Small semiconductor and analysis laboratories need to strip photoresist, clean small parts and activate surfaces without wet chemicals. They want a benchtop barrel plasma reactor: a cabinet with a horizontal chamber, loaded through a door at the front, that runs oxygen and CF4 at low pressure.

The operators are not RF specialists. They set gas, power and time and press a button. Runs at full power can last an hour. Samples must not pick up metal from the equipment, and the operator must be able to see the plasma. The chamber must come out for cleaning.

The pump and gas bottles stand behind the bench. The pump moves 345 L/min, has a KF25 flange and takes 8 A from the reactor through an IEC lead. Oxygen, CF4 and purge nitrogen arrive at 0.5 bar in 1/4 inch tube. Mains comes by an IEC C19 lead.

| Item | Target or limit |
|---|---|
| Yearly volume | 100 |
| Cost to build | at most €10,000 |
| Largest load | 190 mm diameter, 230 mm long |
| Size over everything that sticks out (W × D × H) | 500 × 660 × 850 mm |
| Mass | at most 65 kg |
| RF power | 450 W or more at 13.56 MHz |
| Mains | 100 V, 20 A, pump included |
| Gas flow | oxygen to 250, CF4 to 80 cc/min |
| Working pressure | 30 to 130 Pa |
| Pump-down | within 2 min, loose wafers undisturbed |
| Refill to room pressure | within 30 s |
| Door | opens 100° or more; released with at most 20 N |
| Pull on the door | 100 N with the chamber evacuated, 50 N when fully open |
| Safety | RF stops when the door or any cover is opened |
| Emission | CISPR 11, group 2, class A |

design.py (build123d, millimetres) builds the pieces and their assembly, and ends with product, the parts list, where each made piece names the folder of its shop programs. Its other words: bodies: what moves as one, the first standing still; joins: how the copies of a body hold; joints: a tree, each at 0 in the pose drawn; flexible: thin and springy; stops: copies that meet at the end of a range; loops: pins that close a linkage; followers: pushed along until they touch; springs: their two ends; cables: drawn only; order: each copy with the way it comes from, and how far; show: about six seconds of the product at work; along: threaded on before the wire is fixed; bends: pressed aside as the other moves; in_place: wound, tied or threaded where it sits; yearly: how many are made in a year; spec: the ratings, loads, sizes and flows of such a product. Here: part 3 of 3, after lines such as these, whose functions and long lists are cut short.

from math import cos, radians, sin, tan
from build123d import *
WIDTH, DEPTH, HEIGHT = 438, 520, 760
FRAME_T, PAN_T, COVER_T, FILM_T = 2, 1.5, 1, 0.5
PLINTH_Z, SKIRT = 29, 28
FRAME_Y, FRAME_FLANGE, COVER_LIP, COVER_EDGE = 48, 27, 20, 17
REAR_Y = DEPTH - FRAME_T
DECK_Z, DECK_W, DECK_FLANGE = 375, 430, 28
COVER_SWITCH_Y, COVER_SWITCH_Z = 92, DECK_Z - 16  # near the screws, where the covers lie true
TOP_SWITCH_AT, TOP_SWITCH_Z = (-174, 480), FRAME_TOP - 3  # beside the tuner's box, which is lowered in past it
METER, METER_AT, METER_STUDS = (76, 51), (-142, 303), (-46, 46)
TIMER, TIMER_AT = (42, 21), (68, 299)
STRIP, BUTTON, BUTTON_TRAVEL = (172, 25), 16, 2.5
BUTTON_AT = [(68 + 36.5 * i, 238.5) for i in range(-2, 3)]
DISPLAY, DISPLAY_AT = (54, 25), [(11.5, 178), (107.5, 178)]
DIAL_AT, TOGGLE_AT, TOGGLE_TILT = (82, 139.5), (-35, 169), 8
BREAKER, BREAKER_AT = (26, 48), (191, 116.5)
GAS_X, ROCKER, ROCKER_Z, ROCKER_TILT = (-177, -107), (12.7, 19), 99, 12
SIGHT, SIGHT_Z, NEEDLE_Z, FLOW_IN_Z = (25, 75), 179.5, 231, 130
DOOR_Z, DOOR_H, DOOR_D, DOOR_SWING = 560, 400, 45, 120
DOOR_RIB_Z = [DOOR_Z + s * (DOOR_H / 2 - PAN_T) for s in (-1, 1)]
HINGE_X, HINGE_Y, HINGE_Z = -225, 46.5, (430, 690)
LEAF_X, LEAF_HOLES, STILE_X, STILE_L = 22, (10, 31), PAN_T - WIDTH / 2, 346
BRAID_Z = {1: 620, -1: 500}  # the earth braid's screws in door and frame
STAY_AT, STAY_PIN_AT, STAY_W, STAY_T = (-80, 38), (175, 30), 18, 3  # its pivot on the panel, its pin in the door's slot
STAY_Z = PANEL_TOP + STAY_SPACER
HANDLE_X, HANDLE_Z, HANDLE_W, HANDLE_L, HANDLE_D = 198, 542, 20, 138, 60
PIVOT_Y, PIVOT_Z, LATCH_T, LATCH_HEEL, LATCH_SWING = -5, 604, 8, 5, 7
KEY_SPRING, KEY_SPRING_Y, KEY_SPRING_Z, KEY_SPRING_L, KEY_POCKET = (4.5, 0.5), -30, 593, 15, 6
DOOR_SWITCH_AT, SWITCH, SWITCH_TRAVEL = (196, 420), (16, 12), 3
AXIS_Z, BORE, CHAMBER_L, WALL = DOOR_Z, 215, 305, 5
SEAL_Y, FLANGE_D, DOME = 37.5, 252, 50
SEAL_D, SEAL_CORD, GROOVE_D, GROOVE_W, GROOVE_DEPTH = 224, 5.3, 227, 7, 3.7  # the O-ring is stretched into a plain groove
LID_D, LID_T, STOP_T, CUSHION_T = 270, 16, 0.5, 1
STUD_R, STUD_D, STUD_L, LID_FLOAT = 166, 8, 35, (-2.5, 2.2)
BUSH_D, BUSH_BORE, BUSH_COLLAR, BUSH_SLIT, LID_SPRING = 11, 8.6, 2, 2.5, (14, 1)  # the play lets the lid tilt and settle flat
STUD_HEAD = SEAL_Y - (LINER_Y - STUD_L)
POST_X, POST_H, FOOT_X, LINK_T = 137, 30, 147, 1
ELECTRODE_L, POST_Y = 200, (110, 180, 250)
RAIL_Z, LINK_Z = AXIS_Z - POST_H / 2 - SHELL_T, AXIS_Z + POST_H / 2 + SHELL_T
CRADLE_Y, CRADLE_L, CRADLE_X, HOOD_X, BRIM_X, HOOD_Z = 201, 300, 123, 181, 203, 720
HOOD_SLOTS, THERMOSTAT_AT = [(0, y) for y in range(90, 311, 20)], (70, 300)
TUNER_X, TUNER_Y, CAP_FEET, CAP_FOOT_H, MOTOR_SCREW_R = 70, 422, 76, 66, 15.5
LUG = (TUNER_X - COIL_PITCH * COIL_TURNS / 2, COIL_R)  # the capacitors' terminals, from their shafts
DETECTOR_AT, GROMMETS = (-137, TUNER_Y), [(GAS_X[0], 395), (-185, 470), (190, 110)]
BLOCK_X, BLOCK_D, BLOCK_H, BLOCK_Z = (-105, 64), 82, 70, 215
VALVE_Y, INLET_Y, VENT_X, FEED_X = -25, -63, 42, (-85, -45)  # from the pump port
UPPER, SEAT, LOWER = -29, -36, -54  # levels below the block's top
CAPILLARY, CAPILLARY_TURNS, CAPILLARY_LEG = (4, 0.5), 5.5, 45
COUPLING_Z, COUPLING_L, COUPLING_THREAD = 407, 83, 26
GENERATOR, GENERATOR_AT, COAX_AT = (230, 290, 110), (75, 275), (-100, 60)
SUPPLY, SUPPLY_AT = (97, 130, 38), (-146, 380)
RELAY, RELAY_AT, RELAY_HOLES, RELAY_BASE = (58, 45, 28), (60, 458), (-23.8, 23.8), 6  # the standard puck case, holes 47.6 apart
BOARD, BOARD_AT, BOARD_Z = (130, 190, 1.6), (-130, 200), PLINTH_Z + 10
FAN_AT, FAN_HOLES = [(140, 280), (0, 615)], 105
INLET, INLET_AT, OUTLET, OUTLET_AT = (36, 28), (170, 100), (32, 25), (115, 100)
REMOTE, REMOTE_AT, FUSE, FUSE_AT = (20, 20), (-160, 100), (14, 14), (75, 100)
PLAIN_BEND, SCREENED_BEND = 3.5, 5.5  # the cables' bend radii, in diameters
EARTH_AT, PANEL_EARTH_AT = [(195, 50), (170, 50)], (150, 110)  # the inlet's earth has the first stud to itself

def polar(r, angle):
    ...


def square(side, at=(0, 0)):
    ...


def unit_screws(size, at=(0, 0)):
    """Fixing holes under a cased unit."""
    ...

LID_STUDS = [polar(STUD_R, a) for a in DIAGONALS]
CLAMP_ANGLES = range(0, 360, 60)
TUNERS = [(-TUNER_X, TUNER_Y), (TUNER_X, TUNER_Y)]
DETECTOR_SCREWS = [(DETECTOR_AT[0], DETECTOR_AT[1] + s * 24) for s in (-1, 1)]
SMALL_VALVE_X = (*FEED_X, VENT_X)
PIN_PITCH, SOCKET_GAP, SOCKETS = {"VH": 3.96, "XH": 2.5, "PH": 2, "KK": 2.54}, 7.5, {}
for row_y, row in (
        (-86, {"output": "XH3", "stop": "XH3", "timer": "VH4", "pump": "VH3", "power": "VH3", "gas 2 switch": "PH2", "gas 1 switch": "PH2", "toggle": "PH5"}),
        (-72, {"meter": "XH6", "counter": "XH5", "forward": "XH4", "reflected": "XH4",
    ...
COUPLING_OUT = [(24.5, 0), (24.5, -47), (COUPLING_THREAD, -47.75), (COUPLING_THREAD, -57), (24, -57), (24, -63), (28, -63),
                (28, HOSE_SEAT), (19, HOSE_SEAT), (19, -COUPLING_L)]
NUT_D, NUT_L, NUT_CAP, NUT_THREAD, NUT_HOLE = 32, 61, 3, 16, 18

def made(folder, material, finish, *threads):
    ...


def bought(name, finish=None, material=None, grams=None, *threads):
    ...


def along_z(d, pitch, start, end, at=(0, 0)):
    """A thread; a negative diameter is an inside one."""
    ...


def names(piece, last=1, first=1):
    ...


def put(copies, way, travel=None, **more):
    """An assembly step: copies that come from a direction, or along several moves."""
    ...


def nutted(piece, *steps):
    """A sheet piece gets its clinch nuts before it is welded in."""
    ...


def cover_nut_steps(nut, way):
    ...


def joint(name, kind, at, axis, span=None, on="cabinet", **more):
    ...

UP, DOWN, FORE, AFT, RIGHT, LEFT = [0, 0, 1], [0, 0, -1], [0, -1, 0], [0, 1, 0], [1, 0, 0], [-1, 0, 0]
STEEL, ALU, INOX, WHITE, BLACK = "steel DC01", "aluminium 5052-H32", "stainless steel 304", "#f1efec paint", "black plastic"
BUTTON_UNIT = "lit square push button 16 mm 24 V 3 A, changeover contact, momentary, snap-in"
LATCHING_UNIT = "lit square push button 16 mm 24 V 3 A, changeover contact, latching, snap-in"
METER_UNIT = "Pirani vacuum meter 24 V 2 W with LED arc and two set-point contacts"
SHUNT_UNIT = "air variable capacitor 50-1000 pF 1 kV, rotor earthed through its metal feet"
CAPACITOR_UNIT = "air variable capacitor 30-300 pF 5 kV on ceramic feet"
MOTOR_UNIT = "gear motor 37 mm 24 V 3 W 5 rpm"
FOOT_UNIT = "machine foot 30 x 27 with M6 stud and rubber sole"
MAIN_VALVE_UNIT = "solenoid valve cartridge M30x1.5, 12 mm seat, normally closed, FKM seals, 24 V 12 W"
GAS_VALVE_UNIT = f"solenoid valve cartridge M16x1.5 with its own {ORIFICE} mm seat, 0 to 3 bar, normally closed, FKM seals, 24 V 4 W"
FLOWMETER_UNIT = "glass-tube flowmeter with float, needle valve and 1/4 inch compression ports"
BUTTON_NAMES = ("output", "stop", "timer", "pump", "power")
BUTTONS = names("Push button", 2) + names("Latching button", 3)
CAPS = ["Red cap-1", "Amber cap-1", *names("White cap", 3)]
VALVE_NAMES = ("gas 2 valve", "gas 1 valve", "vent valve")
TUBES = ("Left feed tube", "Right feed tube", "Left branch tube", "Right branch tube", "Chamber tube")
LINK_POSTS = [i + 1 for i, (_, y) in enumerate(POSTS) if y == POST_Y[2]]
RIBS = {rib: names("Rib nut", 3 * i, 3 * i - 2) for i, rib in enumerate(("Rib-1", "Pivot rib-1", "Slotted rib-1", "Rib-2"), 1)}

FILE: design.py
RIBS["Stile-1"] = names("Stile nut", 5)
PANEL_RIBS, DOOR_RIBS = list(RIBS)[:2], list(RIBS)[2:]

def wire(d, colour, *points, bend=PLAIN_BEND, bodies=None):
    """A cable in straight runs from point to point, each corner rounded to a radius of so many diameters."""
    points, bodies = [Vector(p) for p in points], bodies or ["cabinet"] * len(points)
    runs = [(b - a).normalized() for a, b in zip(points, points[1:])]
    through = [(bodies[0], points[0], runs[0])]
    for body, corner, a, b in zip(bodies[1:], points[1:], runs, runs[1:]):
        if (half := radians(a.get_angle(b)) / 2) > 0.05:
            reach, sag = bend * d * tan(half), bend * d * (1 / cos(half) - 1)
            through += [(body, corner - a * reach, a), (body, corner + (b - a).normalized() * sag, (a + b).normalized()), (body, corner + b * reach, b)]
    through.append((bodies[-1], points[-1], runs[-1]))
    return {"d": d, "finish": f"{colour} plastic", "through": [[body, list(p), list(way)] for body, p, way in through]}


def leads(socket, end, *via, apart=(3, 0, 0)):
    """From a part's terminals to its socket on the board: two wires, or one cable of more cores."""
    x, y, series, pins = SOCKETS[socket]
    x, y = BOARD_AT[0] + x, BOARD_AT[1] + y
    cores = ((1.6, "red", -1, 0), (1.6, "black", 1, 1)) if pins == 2 else ((4, "grey", 0, pins // 2),)
    return [wire(d, colour, Vector(end) + Vector(apart) * s, *[Vector(p) + Vector(s, 0, 0) for p in via],
                 *[(x + PIN_PITCH[series] * pin, y, BOARD_Z + z) for z in (70, BOARD[2])]) for d, colour, s, pin in cores]


def panel_leads(socket, at, deep, turn=80):
    return leads(socket, (at[0], deep, at[1]), (at[0], turn, at[1]))


def terminal(size, at, end, x):
    """A terminal of a cased unit, and a point above it."""
    return [(at[0] + x, at[1] + end * (size[1] / 2 - 8), PLINTH_Z + size[2] + z) for z in (8, 28)]


def generator_loop(x):
    """A mains terminal of the generator, and the loop that takes a wire from it over the case's rear edge."""
    start, top = terminal(GENERATOR, GENERATOR_AT, 1, x)
    return [start, top, Vector(top) + Vector(20, 18)]


def pole(at, x, z, deep):
    """A terminal of a socket in the rear panel, and a point before it."""
    return [(at[0] + x, DEPTH - deep - y, at[1] + z) for y in (6, 20)]


def through_deck(i):
    return [(*GROMMETS[i], DECK_Z + z) for z in (35, -45)]


def breaker_pole(x, z):
    return [(BREAKER_AT[0] + x, y, BREAKER_AT[1] + z) for y in (41, 60)] + [(BREAKER_AT[0] + x + 8, 100, BREAKER_AT[1] + z)]


MAIN_EARTH, BONDS = [[(x, 485, z + 10), (x, REAR_Y - 4, z + 2)] for x, z in EARTH_AT]
CABLES = [
    *[c for name, at in zip(BUTTON_NAMES, BUTTON_AT) for c in panel_leads(name, at, 28)],
    *[c for name, at in zip(("forward", "reflected"), DISPLAY_AT) for c in panel_leads(name, at, 30)],
    *[c for i, x in enumerate(GAS_X) for c in panel_leads(f"gas {2 - i} switch", (x, ROCKER_Z), 19)],

    *panel_leads("toggle", TOGGLE_AT, 19), *panel_leads("dial", DIAL_AT, 34), *panel_leads("counter", TIMER_AT, 40), *panel_leads("meter", METER_AT, 39.5, 60),
    *leads("door", (DOOR_SWITCH_AT[0], FRAME_Y + 28, DOOR_SWITCH_AT[1]), (192, 100, 422), *through_deck(2), (100, 110, 260)),
    *leads("top cover", (*TOP_SWITCH_AT, TOP_SWITCH_Z - 28), *through_deck(1), (-160, 400, 240), apart=(0, 3, 0)),
    *[c for name, s in (("right cover", 1), ("left cover", -1))
      for c in leads(name, (s * (DECK_W / 2 - 28), COVER_SWITCH_Y, COVER_SWITCH_Z), (s * 165, COVER_SWITCH_Y, 350), (s * 60 - 20, 140, 290), (-70, 140, 190), apart=(0, 3, 0))],
    *[c for name, x, z in zip((*VALVE_NAMES, "main valve"), (*SMALL_VALVE_X, 0), (58, 58, 58, 72))
      for c in leads(name, (x, REAR_Y + VALVE_Y, BLOCK_Z + z), (x, 490, 305), (x - 22, 470, 305), (x - 22, 420, 255), (-130, 340, 200), apart=(5, 0, 0))],
    *[c for name, (x, y) in zip(("load", "tune"), TUNERS) for c in leads(name, (x, y, DECK_Z - FRAME_T - 61), (x, y - 5, 285), (x, 380, 250), (-110, 320, 200), apart=(10, 0, 0))],
    *leads("fan 1", (FAN_AT[0][0] - 60, REAR_Y - 20, FAN_AT[0][1]), (70, 480, 278), (60, 400, 240), (-110, 320, 190), apart=(0, 0, 2)),
    *leads("fan 2", (FAN_AT[1][0] - 60, REAR_Y - 15, FAN_AT[1][1]), (-120, 504, 600), (-180, 502, 520), *through_deck(1), (-160, 400, 240), apart=(0, 0, 2)),
    *leads("detector", (DETECTOR_AT[0], DETECTOR_AT[1] - 30, DECK_Z - 17), (DETECTOR_AT[0], 375, 345), (-150, 320, 220)),
    *leads("thermostat", (*THERMOSTAT_AT, HOOD_Z + 17), (120, 270, 742), (195, 190, 730), (210, 130, 660), (210, 112, 510), *through_deck(2), (100, 110, 260)),
    *leads("air switch", (0, REAR_Y + INLET_Y, BLOCK_Z + 45), (0, 448, 275), (-30, 410, 255), (-120, 340, 200)),
    *leads("generator", *terminal(GENERATOR, GENERATOR_AT, -1, 0), (-20, 200, 190), (-90, 260, 180)),
    *leads("supply", *terminal(SUPPLY, SUPPLY_AT, -1, 0), apart=(8, 0, 0)),
    *leads("pump relay", *terminal(RELAY, RELAY_AT, -1, 0), (0, 435, 100), (-70, 428, 110), apart=(8, 0, 0)),
    *leads("remote", *pole(REMOTE_AT, 3, 0, 20), (-160, 380, 125)),
    # vacuum sensor to its meter
    wire(4, "grey", *[(VENT_X, REAR_Y + INLET_Y, BLOCK_Z + z) for z in (66, 94)], (-100, 200, 270),
         *[(METER_AT[0] + 10, y, METER_AT[1]) for y in (80, 39.5)], bend=SCREENED_BEND),
    # mains: inlet, breaker, then generator, supply and the pump's fuse, relay and outlet
    *[c for s, colour in ((-1, "brown"), (1, "blue")) for c in (
        wire(3, colour, *pole(INLET_AT, 3 * s, 0, 45), (200, 435, 100 + 2 * s), (204, 400, 100 + 2 * s), (204, 130, 100 + 2 * s), *breaker_pole(3 * s, 0)[::-1]),
        wire(3, colour, *breaker_pole(3 * s, 14), (200, 150, 170), (150, 380, 170), *terminal(GENERATOR, GENERATOR_AT, 1, 12 * s)[::-1]),
        wire(3, colour, *generator_loop(12 * s), (95 + 12 * s, 428, 120), (-100, 428, 120), *terminal(SUPPLY, SUPPLY_AT, 1, 12 * s)[::-1]))],
    wire(3, "brown", *generator_loop(-12), *pole(FUSE_AT, 3, 0, 30)[::-1]),
    wire(3, "brown", *pole(FUSE_AT, -3, 0, 30), (55, 462, 95), *terminal(RELAY, RELAY_AT, 1, -12)[::-1]),
    wire(3, "brown", *terminal(RELAY, RELAY_AT, 1, 12), *pole(OUTLET_AT, -3, 0, 26)[::-1]),
    wire(3, "blue", *generator_loop(12), *pole(OUTLET_AT, 3, 0, 26)[::-1]),
    # protective earth; the covers and the RF shield are earthed by their screws, on lands kept free of paint
    wire(3, "green", *pole(INLET_AT, 0, 7, 45), (195, 455, 85), *MAIN_EARTH),
    wire(3, "green", *pole(OUTLET_AT, 0, 7, 26), (135, 460, 70), *BONDS),
    wire(3, "green", *generator_loop(0), (130, 445, 75), *BONDS),
    wire(3, "green", *terminal(SUPPLY, SUPPLY_AT, 1, 0), (-100, 445, 95), (10, 445, 85), (130, 450, 68), *BONDS),
    wire(3, "green", *[(PANEL_EARTH_AT[0], y, PANEL_EARTH_AT[1] + 2) for y in (6, 60)], (190, 100, 80), (200, 130, 70), (200, 400, 70), (185, 450, 65), *BONDS),
    wire(2, "green", *[(HINGE_X + x, HINGE_Y, BRAID_Z[way] - way * z) for way, x, z in ((1, LEAF_X, 15), (1, 12, 40), (1, 36, 60), (-1, 12, 40), (-1, LEAF_X, 15))],
         bodies=("door", "door", "door", "cabinet", "cabinet")),  # braid beside the hinges, laid in a wave that the open door draws out
    # RF: coaxial cable to the detector, and on to the shunt capacitor and coil; it returns through the deck and that capacitor's feet
    wire(10, "black", *[(GENERATOR_AT[0] + COAX_AT[0], GENERATOR_AT[1] + COAX_AT[1], PLINTH_Z + GENERATOR[2] + z) for z in (18, 60)],
         *[(*DETECTOR_AT, DECK_Z - z) for z in (100, 52)], bend=SCREENED_BEND),
    wire(4, "white", (*DETECTOR_AT, DECK_Z + 8), (*DETECTOR_AT, 540), (-125, 470, 590), (-60, 478, 585), (LUG[0] - TUNER_X - 5, TUNER_Y + LUG[1], LINK_Z - 3)),
]

product = {
    "name": "Benchtop barrel plasma reactor",
    "yearly": 100,
    "pieces": {
        **{name: made(name.lower().replace(" ", "_"), material, finish) for material, finish, group in (
            (STEEL, WHITE, ("Plinth", "Rear panel", "Deck", "Side cover", "Top cover", "Control panel", "Door", "Rib", "Pivot rib", "Slotted rib", "Stile", "Switch bracket")),
            ("galvanised steel DX51D", WHITE, ("Front frame",)),
            ("galvanised steel DX51D", "zinc steel", ("Door liner",)),
            (ALU, "aluminium", ("Cradle", "Hood", "Baffle", "Tuner box", "Flange seat", "Electrode", "Window retainer")),
            ("aluminium 6061-T6", "aluminium", ("Lid ring", "Valve block")),
            ("aluminium 6061-T6", WHITE, ("Window bezel",)),
            ("aluminium 6061-T6", "#c9cdd6 paint", ("Handle",)),
            (INOX, "stainless steel", ("Strike", "Stay", "Lid carrier", "Lid stud", "Lid spring", "Key spring", "Flange ring", "Capillary")),
            ("brass C360", "satin chrome", ("Latch",)),
            ("brass C360", "brass", ("Stay pin", "Coupler hub")),
            ("copper", "silver", ("Coil", "RF link")),
            ("PET", "#567a9b plastic", ("Overlay",)),
            ("PET", BLACK, ("Button strip",)),
            ("PC", "#2c5378 clear", ("Window pane",)),  # stops ultraviolet and splinters
            ("PTFE", "white plastic", ("Stop ring", "Lid bush", "Coupler", "Thrust ring")),
            ("silicone", "#e8e8e4 rubber", ("Lid cushion",)),
            ("FR4", "green plastic", ("Control board",))) for name in group},
        "Coupling": made("coupling", INOX, "stainless steel", along_z(COUPLING_THREAD, 1, COUPLING_OUT[1][1], COUPLING_OUT[3][1])),
        "Coupling nut": made("coupling_nut", "brass C360", "brass", along_z(-COUPLING_THREAD, 1, -NUT_L, NUT_THREAD - NUT_L)),
        # The screws of door, lid, stay, strike and motors, the window's nuts and the set screws go in with thread-locking compound
        **{f"{use} screw": bought("ISO7380 M4x6", "zinc steel") for use in ("Side", "Top", "Strike", "Cradle", "Hood", "Baffle", "Box", "Flange", "Seat")},
        **{f"{use} screw": bought("ISO7380 M4x8", "zinc steel") for use in (
            "Panel", "Liner", "Braid", "Stud", "Upper post", "Link", "Capacitor", "Detector", "Block", "Unit")},
        **{f"{use} nut": bought("CLINCH M4", "zinc steel") for use in (
            "Frame", "Strike", "Rear", "Deck", "Rib", "Stile", "Cradle", "Hood", "Baffle", "Box", "Thermostat", "Relay")},
        **{name: bought(standard, "zinc steel") for standard, group in (
            ("ISO7380 M4x12", ("Handle screw", "Lower post screw", "Relay screw", "Stay screw")),
            ("ISO7380 M3x6", ("Motor screw", "Board screw")), ("ISO7380 M3x8", ("Ring screw",)),
            ("ISO10642 M4x8", ("Pin leaf screw",)), ("ISO10642 M4x10", ("Socket leaf screw",)), ("ISO4026 M4x10", ("Set screw",)),
            ("TAPPING 4.8x13", ("Fan screw",)), ("DIN137 M8", ("Stay washer",)), ("STANDOFF M4x12", ("Flange standoff",)),
            ("ISO4032 M3", ("Meter nut",)), ("ISO4032 M4", ("Earth nut",)), ("ISO4032 M6", ("Foot nut",)),
            ("ISO4035 M4", ("Window nut",)), ("ISO4035 M5x0.5", ("Toggle nut",)), ("STANDOFF M3x12", ("Standoff",))) for name in group},
        "Lid seal": bought(f"ORING {SEAL_D}x{SEAL_CORD}", "black rubber", "rubber FKM"),
        "Coupling seal": bought("ORING 16x2.5", "black rubber", "rubber FKM"),
        "Latch pin": bought("slotted spring pin ISO 8752 3x16", "steel", "stainless spring steel 301"),
        **{f"{use} washer": bought("toothed lock washer DIN 6798 A 4.3", "zinc steel", "spring steel") for use in ("Earth", "Braid")},
        **{f"{use} stud": bought("weld stud M4x12", "steel", "steel", 1.3, along_z(4, 0.7, 1, 12)) for use in ("Window", "Earth")},
        "Meter stud": bought("weld stud M3x8", "steel", "steel", 0.5, along_z(3, 0.5, 1, 8)),
        "Foot": bought(FOOT_UNIT, BLACK, "PA6", 25, along_z(6, 1, 0, 10)),
        "Foot sole": bought(FOOT_UNIT, "black rubber", "rubber NBR", 1.3),
        "Braid lug": bought("crimp ring terminal M4", "zinc steel", "copper", 0.8),
        "Pane spacer": bought("spacer 8 x 4.3 x 2", "zinc steel", "steel", 0.6),
        "Stay shoe": bought("nylon spacer 18 x 8.4 x 3.5", "white plastic", "PA6", 0.8),
        "Door gasket": {**bought("beryllium-copper finger strip, tinned, 0.1 thick, 3.8 high, on conductive tape", "zinc steel", "phosphor bronze", 5), "flexible": True},
        "Flange pad": bought("silicone edge channel for 8 mm glass, 28 long", "#e8e8e4 rubber", "silicone", 2.4),
        "Exhaust hose": {**bought("corrugated vacuum hose, 0.2 wall, 360 long, with 16 mm tube ends", "stainless steel", INOX, 70), "flexible": True},
        "Thermostat": bought("bimetal thermostat, opens at 60 C, 24 V 3 A, M4 stud", "aluminium", "aluminium", 8, along_z(4, 0.7, 0, -6)),
        "Atmosphere switch": bought("vacuum switch 24 V 1 A, opens at room pressure, M10x1 with FKM seal", "stainless steel", INOX, 60, along_z(10, 1, 0, -7)),
        "Stay spacer": bought("nylon spacer 14 x 8.4 x 4", "white plastic", "PA6", 0.5),
        "Grommet": bought("grommet for a 20 mm hole", "black rubber", "rubber EPDM", 2),
        "Fan guard": bought("wire guard for a 120 mm fan", "zinc steel", "steel", 37),
        "Warning sign": bought("hot-surface sign ISO 7010 W017, 50 mm, self-adhesive", "#f2c200 plastic", "PET", 0.7),
        "Pin leaf": bought("lift-off flag hinge 80 mm, pin leaf", "stainless steel", INOX, 50),
        "Socket leaf": bought("lift-off flag hinge 80 mm, socket leaf", "stainless steel", INOX, 45),
        "Window mesh": bought("see-through RF screening mesh, 100 wires an inch", "#2c5378 clear", INOX, 8),
        "Chamber": bought("fused quartz barrel 215 x 305 with grooved flange, collar and two manifolds", "clear", "glass", 3450),
        "Lid": bought(f"fused quartz disc {LID_D} x {LID_T}, polished", "clear", "glass", 2015),
        "Post": bought("steatite stand-off insulator 13 x 30, M4", "white ceramic", "ceramic", 10, along_z(-4, 0.7, 0, 11), along_z(-4, 0.7, POST_H, POST_H - 11)),
        **{name: bought(unit, "aluminium", "aluminium", 650, *[along_z(-4, 0.7, 0, 10, at) for at in square(CAP_FEET)],
                        along_z(-4, 0.7, LINK_Z - DECK_Z, LINK_Z - DECK_Z - 10, (-LUG[0], LUG[1])))
           for name, unit in (("Capacitor", CAPACITOR_UNIT), ("Shunt capacitor", SHUNT_UNIT))},
        "Capacitor rotor": bought(CAPACITOR_UNIT, "aluminium", "aluminium", 120),
        "Shunt rotor": bought(SHUNT_UNIT, "aluminium", "aluminium", 120),
        "Gear motor": bought(MOTOR_UNIT, "steel", "steel", 190, *[along_z(-3, 0.5, 0, -6, (s * MOTOR_SCREW_R, 0)) for s in (-1, 1)]),
        "Motor shaft": bought(MOTOR_UNIT, "steel", "steel", 6),
        "RF detector": bought("RF phase and magnitude sensor 13.56 MHz, type N", "aluminium", "aluminium", 150, *[along_z(-4, 0.7, 0, -8, (0, y - DETECTOR_AT[1])) for _, y in DETECTOR_SCREWS]),
        **{name: bought(unit, "aluminium", "aluminium", grams, *[along_z(-4, 0.7, 0, 8, at) for at in unit_screws(size)]) for name, unit, grams, size in (
            ("RF generator", "RF generator module 13.56 MHz 50-500 W, mains 100 V 800 W, with own fuse, fan, thermal cut-out and directional coupler", 6500, GENERATOR),
            ("Power supply", "enclosed power supply 100 V to 24 V 75 W, fused", 400, SUPPLY))},
        "Pump relay": bought("solid-state relay 100 V 40 A, 24 V input, with terminal cover", BLACK, "PBT-GF30 V0", 100),
        "Main valve": bought(MAIN_VALVE_UNIT, BLACK, INOX, 420, along_z(30, 1.5, 0, -10)),
        "Main plunger": bought(MAIN_VALVE_UNIT, "stainless steel", INOX, 60),
        "Solenoid valve": bought(GAS_VALVE_UNIT, BLACK, INOX, 130, along_z(16, 1.5, 0, -10)),
        "Valve plunger": bought(GAS_VALVE_UNIT, "stainless steel", INOX, 20),
        "Valve seal": bought(GAS_VALVE_UNIT, "black rubber", "rubber FKM", 0.1),
        "Vacuum sensor": bought("Pirani vacuum sensor head M16x1.5 with FKM seal", "stainless steel", INOX, 90, along_z(16, 1.5, 0, -8)),
        "Pump port": bought("adapter KF25 to M22x1.5 with FKM seal", "stainless steel", INOX, 130, along_z(22, 1.5, 0, -12)),
        "Pipe fitting": bought("compression fitting 16 mm to M22x1.5 with FKM seal", "stainless steel", INOX, 80, along_z(22, 1.5, 0, -12)),
        **{name: bought(f"compression fitting {tube} to M10x1 with FKM seal", "stainless steel", INOX, 22, along_z(10, 1, 0, -7))
           for name, tube in (("Gas port", "1/4 inch"), ("Feed fitting", "1/4 inch"), ("Capillary fitting", f"{CAPILLARY[0]} mm"))},
        "Tee": bought("PFA compression tee 1/4 inch", "white plastic", "PTFE", 15),
        "Union": bought("PFA compression union 1/4 inch", "white plastic", "PTFE", 10),
        **{name: {**bought(f"PTFE tube 6.35 x 4, {name.lower()}", "white plastic", "PTFE"), "flexible": True} for name in TUBES},
        "Flowmeter": bought(FLOWMETER_UNIT, BLACK, "aluminium", 140, along_z(12, 1, 0, 8), along_z(-6, 0.5, 16, -9)),
        "Needle": bought(FLOWMETER_UNIT, BLACK, INOX, 8, along_z(6, 0.5, -6, 19)),
        "Flow tube": bought(FLOWMETER_UNIT, "#8f8f3c plastic", "glass", 15),
        "Flowmeter nut": bought("panel nut M12x1", "chrome", "brass", 1.2, along_z(-12, 1, 0, 2.5)),
        "Needle knob": bought("push-on knob 14.5 mm for a splined 6 mm shaft", BLACK, "ABS", 2),
        "Dial nut": bought("panel nut M16x1", "steel", "brass", 3, along_z(-16, 1, 0, 3)),
        "Power dial": bought("ten-turn dial potentiometer 10k", "chrome", "brass", 30, along_z(16, 1, 0, -10)),
        "Dial knob": bought("ten-turn dial potentiometer 10k", BLACK, "ABS", 4),
        "Toggle switch": bought("miniature toggle switch 24 V 1 A", "#3a3630 plastic", "brass", 4, along_z(5, 0.5, 0, -6)),
        "Toggle lever": bought("miniature toggle switch 24 V 1 A", "chrome", "brass", 0.3),
        **{name: bought(unit, finish, "PC V0", grams) for unit, group in (
            (BUTTON_UNIT, (("Push button", BLACK, 8), ("Red cap", "#d8142d plastic", 1), ("Amber cap", "#e8920f plastic", 1))),
            (LATCHING_UNIT, (("Latching button", BLACK, 8), ("White cap", "#e4e1e6 plastic", 1))),
            (METER_UNIT, (("Vacuum meter", "#e6edf3 plastic", 120), ("LED arc", "#1f8a70 plastic", 2))),
            ("four-digit LED panel meter 24 V 1 W, snap-in", (("Power display", "#33383a plastic", 35), ("LED digits", "#b5474f plastic", 4))),
            ("four-digit thumbwheel timer 24 V 1 W, snap-in", (("Timer", BLACK, 40), ("Thumbwheels", "#dcd3c3 plastic", 8))),
            ("two-pole rocker circuit breaker 250 V 20 A, snap-in", (("Main breaker", BLACK, 50), ("Breaker paddle", BLACK, 5))),
            ("rocker switch 24 V 3 A, snap-in", (("Gas switch", BLACK, 4), ("Gas paddle", BLACK, 1))),
            ("plunger interlock switch 24 V 3 A, snap-in", (("Interlock switch", BLACK, 8), ("Interlock plunger", "white plastic", 1))),
            ("fan 120 mm 24 V 7 W, 53 L/s, 107 Pa", (("Fan", BLACK, 110), ("Impeller", BLACK, 50))),
            ("IEC C20 mains inlet 125 V 20 A with filter, snap-in", (("Mains inlet", BLACK, 110),)),
            ("fuse holder with 5 x 20 fuse T10A 250 V, snap-in", (("Pump fuse", BLACK, 8),)),
            ("IEC sheet F outlet 250 V 10 A, snap-in", (("Pump outlet", BLACK, 15),)),
            ("three-pole signal socket, snap-in", (("Remote socket", BLACK, 8),))) for name, finish, grams in group},
    },

    "bodies": {
        "cabinet": ["Plinth-1"],
        "door": ["Door-1", *[copy for rib in DOOR_RIBS for copy in (rib, *RIBS[rib])], "Door liner-1", *names("Door gasket", 4), "Handle-1", "Latch pin-1", "Warning sign-1",
                 *[f"Braid {part}-1" for part in ("washer", "lug", "screw")], *names("Pane spacer", 4),
                 *[f"Window {part}-1" for part in ("bezel", "pane", "mesh", "retainer")], *names("Window stud", 4), *names("Window nut", 4),
                 *names("Handle screw", 2), *names("Liner screw", 6), *names("Socket leaf", 2), *names("Socket leaf screw", 4),
                 *names("Lid stud", 4), *names("Stud screw", 4), *names("Lid spring", 4), "Key spring-1"],
        "latch": ["Latch-1"],
        "stay": ["Stay-1", "Stay pin-2", "Stay screw-2", "Stay washer-1", "Stay shoe-1"],
        "lid": ["Lid ring-1", "Lid cushion-1", "Lid-1", "Stop ring-1", "Lid carrier-1", *names("Ring screw", 4), *names("Lid bush", 4)],
        "door switch": ["Interlock plunger-1"],
        "breaker": ["Breaker paddle-1"],
        "dial": ["Dial knob-1"],
        "toggle": ["Toggle lever-1"],
        "main valve": ["Main plunger-1"],
        **{f"{name} button": [cap] for name, cap in zip(BUTTON_NAMES, CAPS)},
        **{name: [f"Valve plunger-{i}"] for i, name in enumerate(VALVE_NAMES, 1)},
        **{f"gas {3 - i} switch": [f"Gas paddle-{i}"] for i in (1, 2)},
        **{f"gas {3 - i} needle": [f"Needle-{i}", f"Needle knob-{i}"] for i in (1, 2)},
        **{f"fan {i}": [f"Impeller-{i}"] for i in (1, 2)},
        **{name: [f"Motor shaft-{i}", f"Coupler-{i}", rotor, *names("Coupler hub", 2 * i, 2 * i - 1), *names("Set screw", 2 * i, 2 * i - 1)]
           for i, name, rotor in ((1, "load", "Shunt rotor-1"), (2, "tune", "Capacitor rotor-1"))},
    },
    "joins": [
        *[[a, b, "weld"] for a in ("Front frame-1", "Rear panel-1") for b in ("Plinth-1", "Deck-1")],  # spot welds
        *[[rib, pan, "weld"] for rib, pan in zip(RIBS, ["Control panel-1"] * 2 + ["Door-1"] * 3)],  # spot welds
        *[[nut, rib, "press"] for rib, nuts in RIBS.items() for nut in nuts],
        ["Coupling-1", "Exhaust hose-1", "weld"],  # TIG, before the O-ring goes in
        *[[copy, host, how] for copies, host, how in (
            (names("Window stud", 4), "Door-1", "weld"), (names("Meter stud", 2) + ["Earth stud-3"], "Control panel-1", "weld"),
            (names("Standoff", 6) + names("Relay nut", 2), "Plinth-1", "press"), (names("Earth stud", 2) + ["Switch bracket-1"], "Rear panel-1", "weld"), (["Latch pin-1"], "Handle-1", "press"),
            (names("Frame nut", 16) + names("Strike nut", 2) + names("Flange standoff", 6), "Front frame-1", "press"),
            (names("Rear nut", 11), "Rear panel-1", "press"), (names("Deck nut", 2), "Deck-1", "press"),
            (names("Cradle nut", 4) + names("Hood nut", 4), "Cradle-1", "press"), (names("Baffle nut", 2) + names("Box nut", 4), "Baffle-1", "press"),
            (names("Box nut", 6, 5), "Tuner box-1", "press"), (["Thermostat nut-1"], "Hood-1", "press"),
            (names("Lid bush", 4), "Lid carrier-1", "snap"),
            *[(names("Coupler hub", 2 * i, 2 * i - 1), f"Coupler-{i}", "press") for i in (1, 2)],  # with a pin lining up the cross holes
            (["Control panel-1", "Button strip-1"], "Overlay-1", "glue"), (["Warning sign-1"], "Door-1", "glue"), (names("Door gasket", 4), "Door liner-1", "glue"),
            (["Shunt capacitor-1", "Capacitor-1"], "Coil-1", "solder"),
            (names("Flange pad", 6), "Chamber-1", "glue"),  # a dab of silicone keeps them on the collar as it slides in
            (BUTTONS + names("Power display", 2) + names("Gas switch", 2) + ["Timer-1", "Main breaker-1"], "Control panel-1", "snap"),
            (["Mains inlet-1", "Pump outlet-1", "Pump fuse-1", "Remote socket-1"], "Rear panel-1", "snap"),
            (["Lid seal-1"], "Chamber-1", "press"),  # stretched onto the groove's inner wall
            (["Interlock switch-1"], "Front frame-1", "snap"), (["Interlock switch-4"], "Switch bracket-1", "snap"), (names("Interlock switch", 3, 2) + names("Grommet", 3), "Deck-1", "snap"),
            # Pipes, tubes and the quartz stub are gripped by ferrules under union nuts and can be undone
            (["Pipe fitting-1"], "Exhaust hose-1", "crimp"), (names("Capillary fitting", 2), "Capillary-1", "crimp"),
            (["Feed fitting-1", "Flowmeter-1"], "Left feed tube-1", "crimp"), (["Feed fitting-2", "Flowmeter-2"], "Right feed tube-1", "crimp"),
            (["Flowmeter-1", "Tee-1"], "Left branch tube-1", "crimp"), (["Flowmeter-2", "Tee-1"], "Right branch tube-1", "crimp"),
            (["Tee-1", "Union-1"], "Chamber tube-1", "crimp"), (["Chamber-1"], "Union-1", "crimp")) for copy in copies],
        *[[f"Needle knob-{i}", f"Needle-{i}", "press"] for i in (1, 2)],
    ],

    "joints": [
        joint("door", "hinge", (HINGE_X, HINGE_Y, DOOR_Z), DOWN, (0, DOOR_SWING), after={"latch": LATCH_SWING}, holds_by=["Stay shoe-1", "Door-1"]),
        joint("latch", "hinge", (HANDLE_X, PIVOT_Y, PIVOT_Z), RIGHT, (0, LATCH_SWING), "door"),
        joint("stay", "hinge", (*STAY_AT, STAY_Z), DOWN),
        # The lid also tilts a little in its loose bushes. At 0 it is pumped down on its stop ring; vented, it rests 1.1 further out on the O-ring
        joint("lid", "slide", (0, SEAL_Y, AXIS_Z), AFT, LID_FLOAT, "door"),
        joint("door switch", "slide", (DOOR_SWITCH_AT[0], FRAME_Y, DOOR_SWITCH_AT[1]), FORE, (0, SWITCH_TRAVEL)),
        joint("breaker", "hinge", (BREAKER_AT[0], -FILM_T, BREAKER_AT[1]), LEFT, (0, 2 * ROCKER_TILT)),
        joint("dial", "hinge", (DIAL_AT[0], 0, DIAL_AT[1]), AFT, (0, 3600)),
        joint("toggle", "hinge", (TOGGLE_AT[0], 1, TOGGLE_AT[1]), LEFT, (0, 2 * TOGGLE_TILT)),
        joint("main valve", "slide", (0, REAR_Y + VALVE_Y, BLOCK_Z), UP, (0, 5)),
        *[joint(f"{name} button", "slide", (x, 0, z), AFT, (0, BUTTON_TRAVEL)) for name, (x, z) in zip(BUTTON_NAMES, BUTTON_AT)],
        *[joint(name, "slide", (x, REAR_Y + VALVE_Y, BLOCK_Z), UP, (0, 2)) for name, x in zip(VALVE_NAMES, SMALL_VALVE_X)],
        *[joint(f"gas {2 - i} switch", "hinge", (x, -FILM_T, ROCKER_Z), LEFT, (0, 2 * ROCKER_TILT)) for i, x in enumerate(GAS_X)],
        *[joint(f"gas {2 - i} needle", "screw", (x, 0, NEEDLE_Z), FORE, (-720, 2880), pitch=0.5, holds_by=[f"Needle-{i + 1}", f"Flowmeter-{i + 1}"]) for i, x in enumerate(GAS_X)],
        *[joint(f"fan {i}", "hinge", (x, REAR_Y, z), AFT) for i, (x, z) in enumerate(FAN_AT, 1)],
        *[joint(name, "hinge", (*at, DECK_Z), UP) for name, at in zip(("load", "tune"), TUNERS)],
    ],
    "loops": [{"between": ["door", "stay"], "type": "slot", "along": RIGHT, "at": [*STAY_PIN_AT, DOOR_RIB_Z[0]], "axis": UP}],
    "stops": [
        {"joint": "door", "at": DOOR_SWING, "between": ["Slotted rib-1", "Stay pin-2"]},
        *[{"joint": "latch", "at": at, "between": ["Latch-1", "Handle-1"]} for at in (0, LATCH_SWING)],
        {"joint": "lid", "at": LID_FLOAT[0], "between": ["Lid bush-1", "Lid stud-1"]},
    ],
    "followers": [
        {"joint": "lid", "between": ["Stop ring-1", "Chamber-1"], "toward": 1},
        {"joint": "door switch", "between": ["Interlock plunger-1", "Door liner-1"], "toward": 1},
    ],
    "bends": [[strip, "Front frame-1"] for strip in names("Door gasket", 4)],
    "springs": [
        {"copy": "Key spring-1", "from": ["door", [HANDLE_X, KEY_SPRING_Y, KEY_SPRING_Z]], "to": ["latch", [HANDLE_X, KEY_SPRING_Y, KEY_SPRING_Z + KEY_SPRING_L]]},
        *[{"copy": f"Lid spring-{i}", "from": ["lid", [x, SEAL_Y - BUSH_COLLAR, AXIS_Z + z]], "to": ["door", [x, SEAL_Y - STUD_HEAD, AXIS_Z + z]]} for i, (x, z) in enumerate(LID_STUDS, 1)],
    ],
    "cables": CABLES,
    "order": [
        {"put": ["Plinth-1"]}, put(names("Standoff", 6) + names("Relay nut", 2), DOWN, 45),
        nutted("Front frame-1", *cover_nut_steps("Frame nut", 1), put(names("Frame nut", 16, 12), AFT, 40), put(names("Strike nut", 2) + names("Flange standoff", 6), FORE, 20)),
        put("@Front frame-1", UP, 50),
        nutted("Deck-1", put(names("Deck nut", 2), DOWN, 40)), put("@Deck-1", AFT, 50),
        nutted("Rear panel-1", *cover_nut_steps("Rear nut", -1), put("Switch bracket-1", FORE, 60)), put("@Rear panel-1", AFT, 50),
        *[put(names(f"Earth {part}", 2), [[0, -40, 0], [80, 0, 0]]) for part in ("stud", "washer", "nut")],
        *[put([f"Foot-{i}", f"Foot sole-{i}"], DOWN, 45) for i in range(1, 5)], put(names("Foot nut", 4), UP, 20), put(names("Grommet", 3), UP, 20),
        put("Pump relay-1", [[0, 0, 9], [220, 0, 0]]), put(names("Relay screw", 2), UP, 45),
        put(names("Flange seat", 2), [[0, 30, 0], [0, 0, 400]]), put(names("Seat screw", 6), AFT, 20),
        {"group": "cradle", "steps": [
            {"put": ["Cradle-1"]}, put(names("Cradle nut", 4), UP, 180), put(names("Hood nut", 4), DOWN, 20),
            put(names("Electrode", 2), UP, 120), put(names("Post", 6), UP, 20), put(names("Lower post screw", 6), DOWN, 20),
            put(names("Electrode", 4, 3), UP, 140), put([f"Upper post screw-{i}" for i in range(1, 7) if i not in LINK_POSTS], UP, 20)]},
        put("@cradle", [[0, 30, 0], [0, 0, 400]]), put(names("Cradle screw", 4), [[0, 0, -45], [330, 0, 0]]),
        nutted("Baffle-1", put(names("Baffle nut", 2), DOWN, 20), put(names("Box nut", 4), FORE, 40)),
        put("@Baffle-1", [[0, 5, 0], [0, 0, 400]]), put(names("Baffle screw", 2), UP, 400),
        {"group": "valves", "steps": [
            {"put": ["Valve block-1"]}, put(["Main valve-1", "Main plunger-1"], UP, 50),
            *[put([f"Solenoid valve-{i}", f"Valve plunger-{i}", f"Valve seal-{i}"], UP, 50) for i in (1, 2, 3)], put("Atmosphere switch-1", UP, 20), put("Vacuum sensor-1", UP, 20),
            put(["Pipe fitting-1", *names("Feed fitting", 2)], FORE, 20), put(names("Capillary fitting", 2), RIGHT, 20), put("Capillary-1", RIGHT, 30)]},
        put("@valves", [[0, -40, 0], [-400, 0, 0]]),
        put(names("Block screw", 4) + names("Gas port", 3) + ["Pump port-1"], AFT, 20),
        *[put([f"Fan-{i}", f"Impeller-{i}"], [[0, -35, 0], [300, 0, 0]]) for i in (1, 2)], put(names("Fan screw", 8), AFT, 20),
        put("Fan guard-1", [[0, -10, 0], [300, 0, 0]]), put(names("Fan screw", 12, 9), [[0, -25, 0], [300, 0, 0]]),
        put(["Mains inlet-1", "Pump outlet-1", "Pump fuse-1", "Remote socket-1"], AFT, 60),
        *[put([f"Gear motor-{i}", f"Motor shaft-{i}"], [[0, 0, -48], [s * 200, 0, 0]]) for i, s in ((1, -1), (2, 1))],
        put(names("Motor screw", 4), UP, 20),
        *[{"group": f"coupler {i}", "steps": [{"put": [f"Coupler-{i}"]}, put(f"Coupler hub-{2 * i - 1}", DOWN, 20), put(f"Coupler hub-{2 * i}", UP, 20)]} for i in (1, 2)],
        *[put(f"@coupler {i}", UP, 20) for i in (1, 2)],
        put(["Shunt capacitor-1", "Shunt rotor-1"], UP, 400), put(["Capacitor-1", "Capacitor rotor-1"], UP, 400),
        put(names("Capacitor screw", 8), [[0, 0, -45], [0, -120, 0], [350, 0, 0]]),
        put(names("Set screw", 2), LEFT, 160), put(names("Set screw", 4, 3), RIGHT, 160), put("Coil-1", UP, 200),
        put("RF link-1", [[0, 0, 4], [0, -75, 0], [0, 0, 200]]), put(["Link screw-1", *[f"Upper post screw-{i}" for i in LINK_POSTS]], UP, 20),
        put("RF detector-1", [[0, 0, -45], [-110, 0, 0]]), put(names("Detector screw", 2), UP, 20),
        nutted("Tuner box-1", put(names("Box nut", 6, 5), UP, 20)), put("@Tuner box-1", UP, 400),
        put(names("Box screw", 4), AFT, 20), put(names("Box screw", 6, 5), [[0, 0, -45], [-350, 0, 0]]),
        # To clean the chamber: covers and hood off, union and coupling nut undone, flange ring off, and it slides out through the open door
        {"group": "barrel", "steps": [
            {"put": ["Chamber-1"]}, put("Lid seal-1", FORE, 20),
            *[put(f"Flange pad-{i}", [polar(1, a)[0], 0, -polar(1, a)[1]], 20) for i, a in enumerate(CLAMP_ANGLES, 1)]]},
        put("@barrel", FORE, 360), put("Flange ring-1", FORE, 30), put(names("Flange screw", 6), FORE, 20),
        {"group": "exhaust", "steps": [
            {"put": ["Exhaust hose-1"]}, *[put(f"{part}-1", UP, 80) for part in ("Coupling", "Coupling seal", "Thrust ring", "Coupling nut")]]},
        put("@exhaust", [[0, 0, -70], [0, -25, 0], [-300, 0, 0]]),
        put("Union-1", [[0, 20, 0], [0, 0, 100]]),
        *[put([f"Interlock switch-{i}", f"Interlock plunger-{i}"], way, 40) for i, way in enumerate((FORE, RIGHT, LEFT, UP), 1)],
        {"group": "controls", "steps": [
            {"put": ["Control panel-1"]}, *[step for rib in PANEL_RIBS for step in (nutted(rib, put(RIBS[rib], FORE, 40)), put(f"@{rib}", AFT, 60))],
            put(names("Meter stud", 2), AFT, 60), *[put(f"Earth {part}-3", AFT, 60) for part in ("stud", "washer", "nut")],
            put("Overlay-1", FORE, 20), put("Button strip-1", FORE, 20),
            put(["Vacuum meter-1", "LED arc-1"], [[0, 9, 0], [0, 0, -20], [0, 60, 0]]), put(names("Meter nut", 2), AFT, 60),
            *[put([button, cap], FORE, 50) for button, cap in zip(BUTTONS, CAPS)],
            *[put([f"{case}-{i}", f"{part}-{i}"], FORE, 60) for case, part, count in (
                ("Power display", "LED digits", 2), ("Gas switch", "Gas paddle", 2), ("Timer", "Thumbwheels", 1),
                ("Main breaker", "Breaker paddle", 1), ("Power dial", "Dial knob", 1)) for i in range(1, count + 1)],
            {"group": "toggle", "steps": [{"put": ["Toggle switch-1", "Toggle lever-1"]}, put("Toggle nut-1", FORE, 20)]},
            put("Dial nut-1", AFT, 60), put("@toggle", AFT, 60),
            *[put([f"Flowmeter-{i}", f"Flow tube-{i}", f"Needle-{i}"], AFT, 70) for i in (1, 2)],
            put(names("Flowmeter nut", 2), FORE, 30), put(names("Needle knob", 2), FORE, 50)]},
        put("@controls", FORE, 80), put(names("Panel screw", 6), [[0, 45, 0], [420, 0, 0]]),
        put("RF generator-1", RIGHT, 300), put("Power supply-1", LEFT, 150), put(names("Unit screw", 8), DOWN, 45),
        put("Control board-1", [[0, 0, 5], [-170, 0, 0]]), put(names("Board screw", 6), UP, 20),
        *[{"put": [f"{tube}-1"], "in_place": "threaded"} for tube in TUBES[:3]], put("Tee-1", [[0, 20, 0], [-100, 0, 0]]),
        *[{"put": [f"{tube}-1"], "in_place": "threaded"} for tube in TUBES[3:]],
        nutted("Hood-1", put("Thermostat nut-1", DOWN, 20)), put("@Hood-1", [[0, 0, 5], [0, 26, 0], [0, 0, 220]]),  # once the gas line is tight and leak-tested
        put(names("Hood screw", 4) + names("Baffle screw", 4, 3) + ["Thermostat-1"], UP, 230),
        put(names("Pin leaf", 2), FORE, 60), put(names("Pin leaf screw", 4), FORE, 60), *[put(f"Braid {part}-2", FORE, 60) for part in ("washer", "lug", "screw")],
        {"group": "lid", "steps": [
            {"put": ["Lid ring-1"]}, *[put(f"{part}-1", AFT, 30) for part in ("Lid cushion", "Lid", "Stop ring", "Lid carrier")],
            put(names("Ring screw", 4), AFT, 20), put(names("Lid bush", 4), FORE, 30)]},
        {"group": "liner", "steps": [
            {"put": ["Door liner-1"]}, put("@lid", FORE, 20), put(names("Lid spring", 4), FORE, 40), put(names("Lid stud", 4), FORE, 50),
            put(names("Stud screw", 4) + names("Door gasket", 4), AFT, 20)]},
        {"group": "stay", "steps": [{"put": ["Stay-1"]}, put("Stay pin-1", UP, 20), put("Stay spacer-1", DOWN, 20)]},
        {"group": "handle", "steps": [{"put": ["Handle-1"]}, put("Key spring-1", UP, 30), put("Latch-1", UP, 30), put("Latch pin-1", LEFT, 30)]},
        {"group": "door", "steps": [
            {"put": ["Door-1"]}, *[step for rib in DOOR_RIBS for step in (nutted(rib, put(RIBS[rib], FORE, 40)), put(f"@{rib}", AFT, 60))],
            put(names("Window stud", 4), AFT, 60), put("Stay pin-2", [[0, 0, 35], [0, 40, 0]]),
            *[put(copy, DOWN, 20) for copy in ("Stay shoe-1", "Stay washer-1", "@stay", "Stay screw-2")],
            *[put(copies, AFT, 60) for copies in ("Window bezel-1", "Window pane-1", names("Pane spacer", 4), "Window mesh-1", "Window retainer-1", names("Window nut", 4))],
            put("@handle", FORE, 90), put("Warning sign-1", FORE, 20), put(names("Handle screw", 2), AFT, 80), put("@liner", AFT, 70),
            put(names("Liner screw", 6) + names("Socket leaf", 2), AFT, 20), put(names("Socket leaf screw", 4), AFT, 20),
            *[put(f"Braid {part}-1", AFT, 20) for part in ("washer", "lug", "screw")]]},
        put("@door", [[0, 0, 35], [-150, 0, 0]], turn={"at": [HINGE_X, HINGE_Y, DOOR_Z], "axis": DOWN, "angle": 90}),
        put("Stay screw-1", [[0, 0, -45], [0, 55, 0], [-200, 0, 0]]),
        put("Strike-1", [[0, 0, -8], [0, 35, 0], [60, 0, 0]]), put(names("Strike screw", 2), [[0, 40, 0], [60, 0, 0]]),
        put("Top cover-1", UP, 30), put("Side cover-1", RIGHT, 40), put("Side cover-2", [[0, 5, 0], [-40, 0, 0]]),
        put(names("Side screw", 8), RIGHT, 20), put(names("Side screw", 16, 9), LEFT, 20), put(names("Top screw", 6), UP, 20),
    ],
    "spec": {
        "size": [None, None, HEIGHT], "grams": 57000, "volts": 100, "watts": 900,
        "hot": {"Chamber-1": 140},  # in a long run at 500 W
        "loads": [{"in": "Chamber-1", "bar": 1}],  # the 1 bar presses from outside
        "flows": [
            *[{"of": gas, "bar": 0.5, "in": [x, DEPTH + 10, BLOCK_Z + UPPER], "out": [0, POST_Y[1], AXIS_Z], "bore": 1,
               "open": {f"gas {i} valve": 2, f"gas {i} needle": 2880}, "shut": {f"gas {i} valve": 0}} for gas, i, x in (("CF4 gas", 2, FEED_X[0]), ("oxygen", 1, FEED_X[1]))],
            {"of": "nitrogen", "bar": 0.5, "in": [VENT_X, DEPTH + 10, BLOCK_Z + UPPER], "out": [0, POST_Y[1], AXIS_Z], "bore": 1,
             "open": {"vent valve": 2}, "shut": {"vent valve": 0}},
            # The capillary bridges the main valve for good: the chamber is roughed down and purged gently through it
            {"of": "air", "bar": 1, "in": [0, POST_Y[1], AXIS_Z], "out": [0, DEPTH + 15, BLOCK_Z + LOWER], "open": {"main valve": 5}, "bore": 10},
        ],
    },
    "show": [
        {"move": {"latch": LATCH_SWING}, "seconds": 0.3}, {"move": {"door": 100}, "seconds": 1.3}, {"move": {"door": 0}, "seconds": 1.3},
        {"move": {"latch": 0}, "seconds": 0.2},
        {"move": {"breaker": 2 * ROCKER_TILT, "power button": BUTTON_TRAVEL, "pump button": BUTTON_TRAVEL, "main valve": 5}, "seconds": 0.5},
        {"move": {"gas 1 switch": 2 * ROCKER_TILT, "gas 1 valve": 2, "gas 1 needle": 720, "dial": 360}, "seconds": 0.9},
        {"move": {"output button": BUTTON_TRAVEL}, "light": True, "seconds": 0.3},
        {"move": {"output button": 0, "load": 40, "tune": -30, "fan 1": 1440, "fan 2": 1440}, "light": True, "seconds": 1.5},
    ],
}
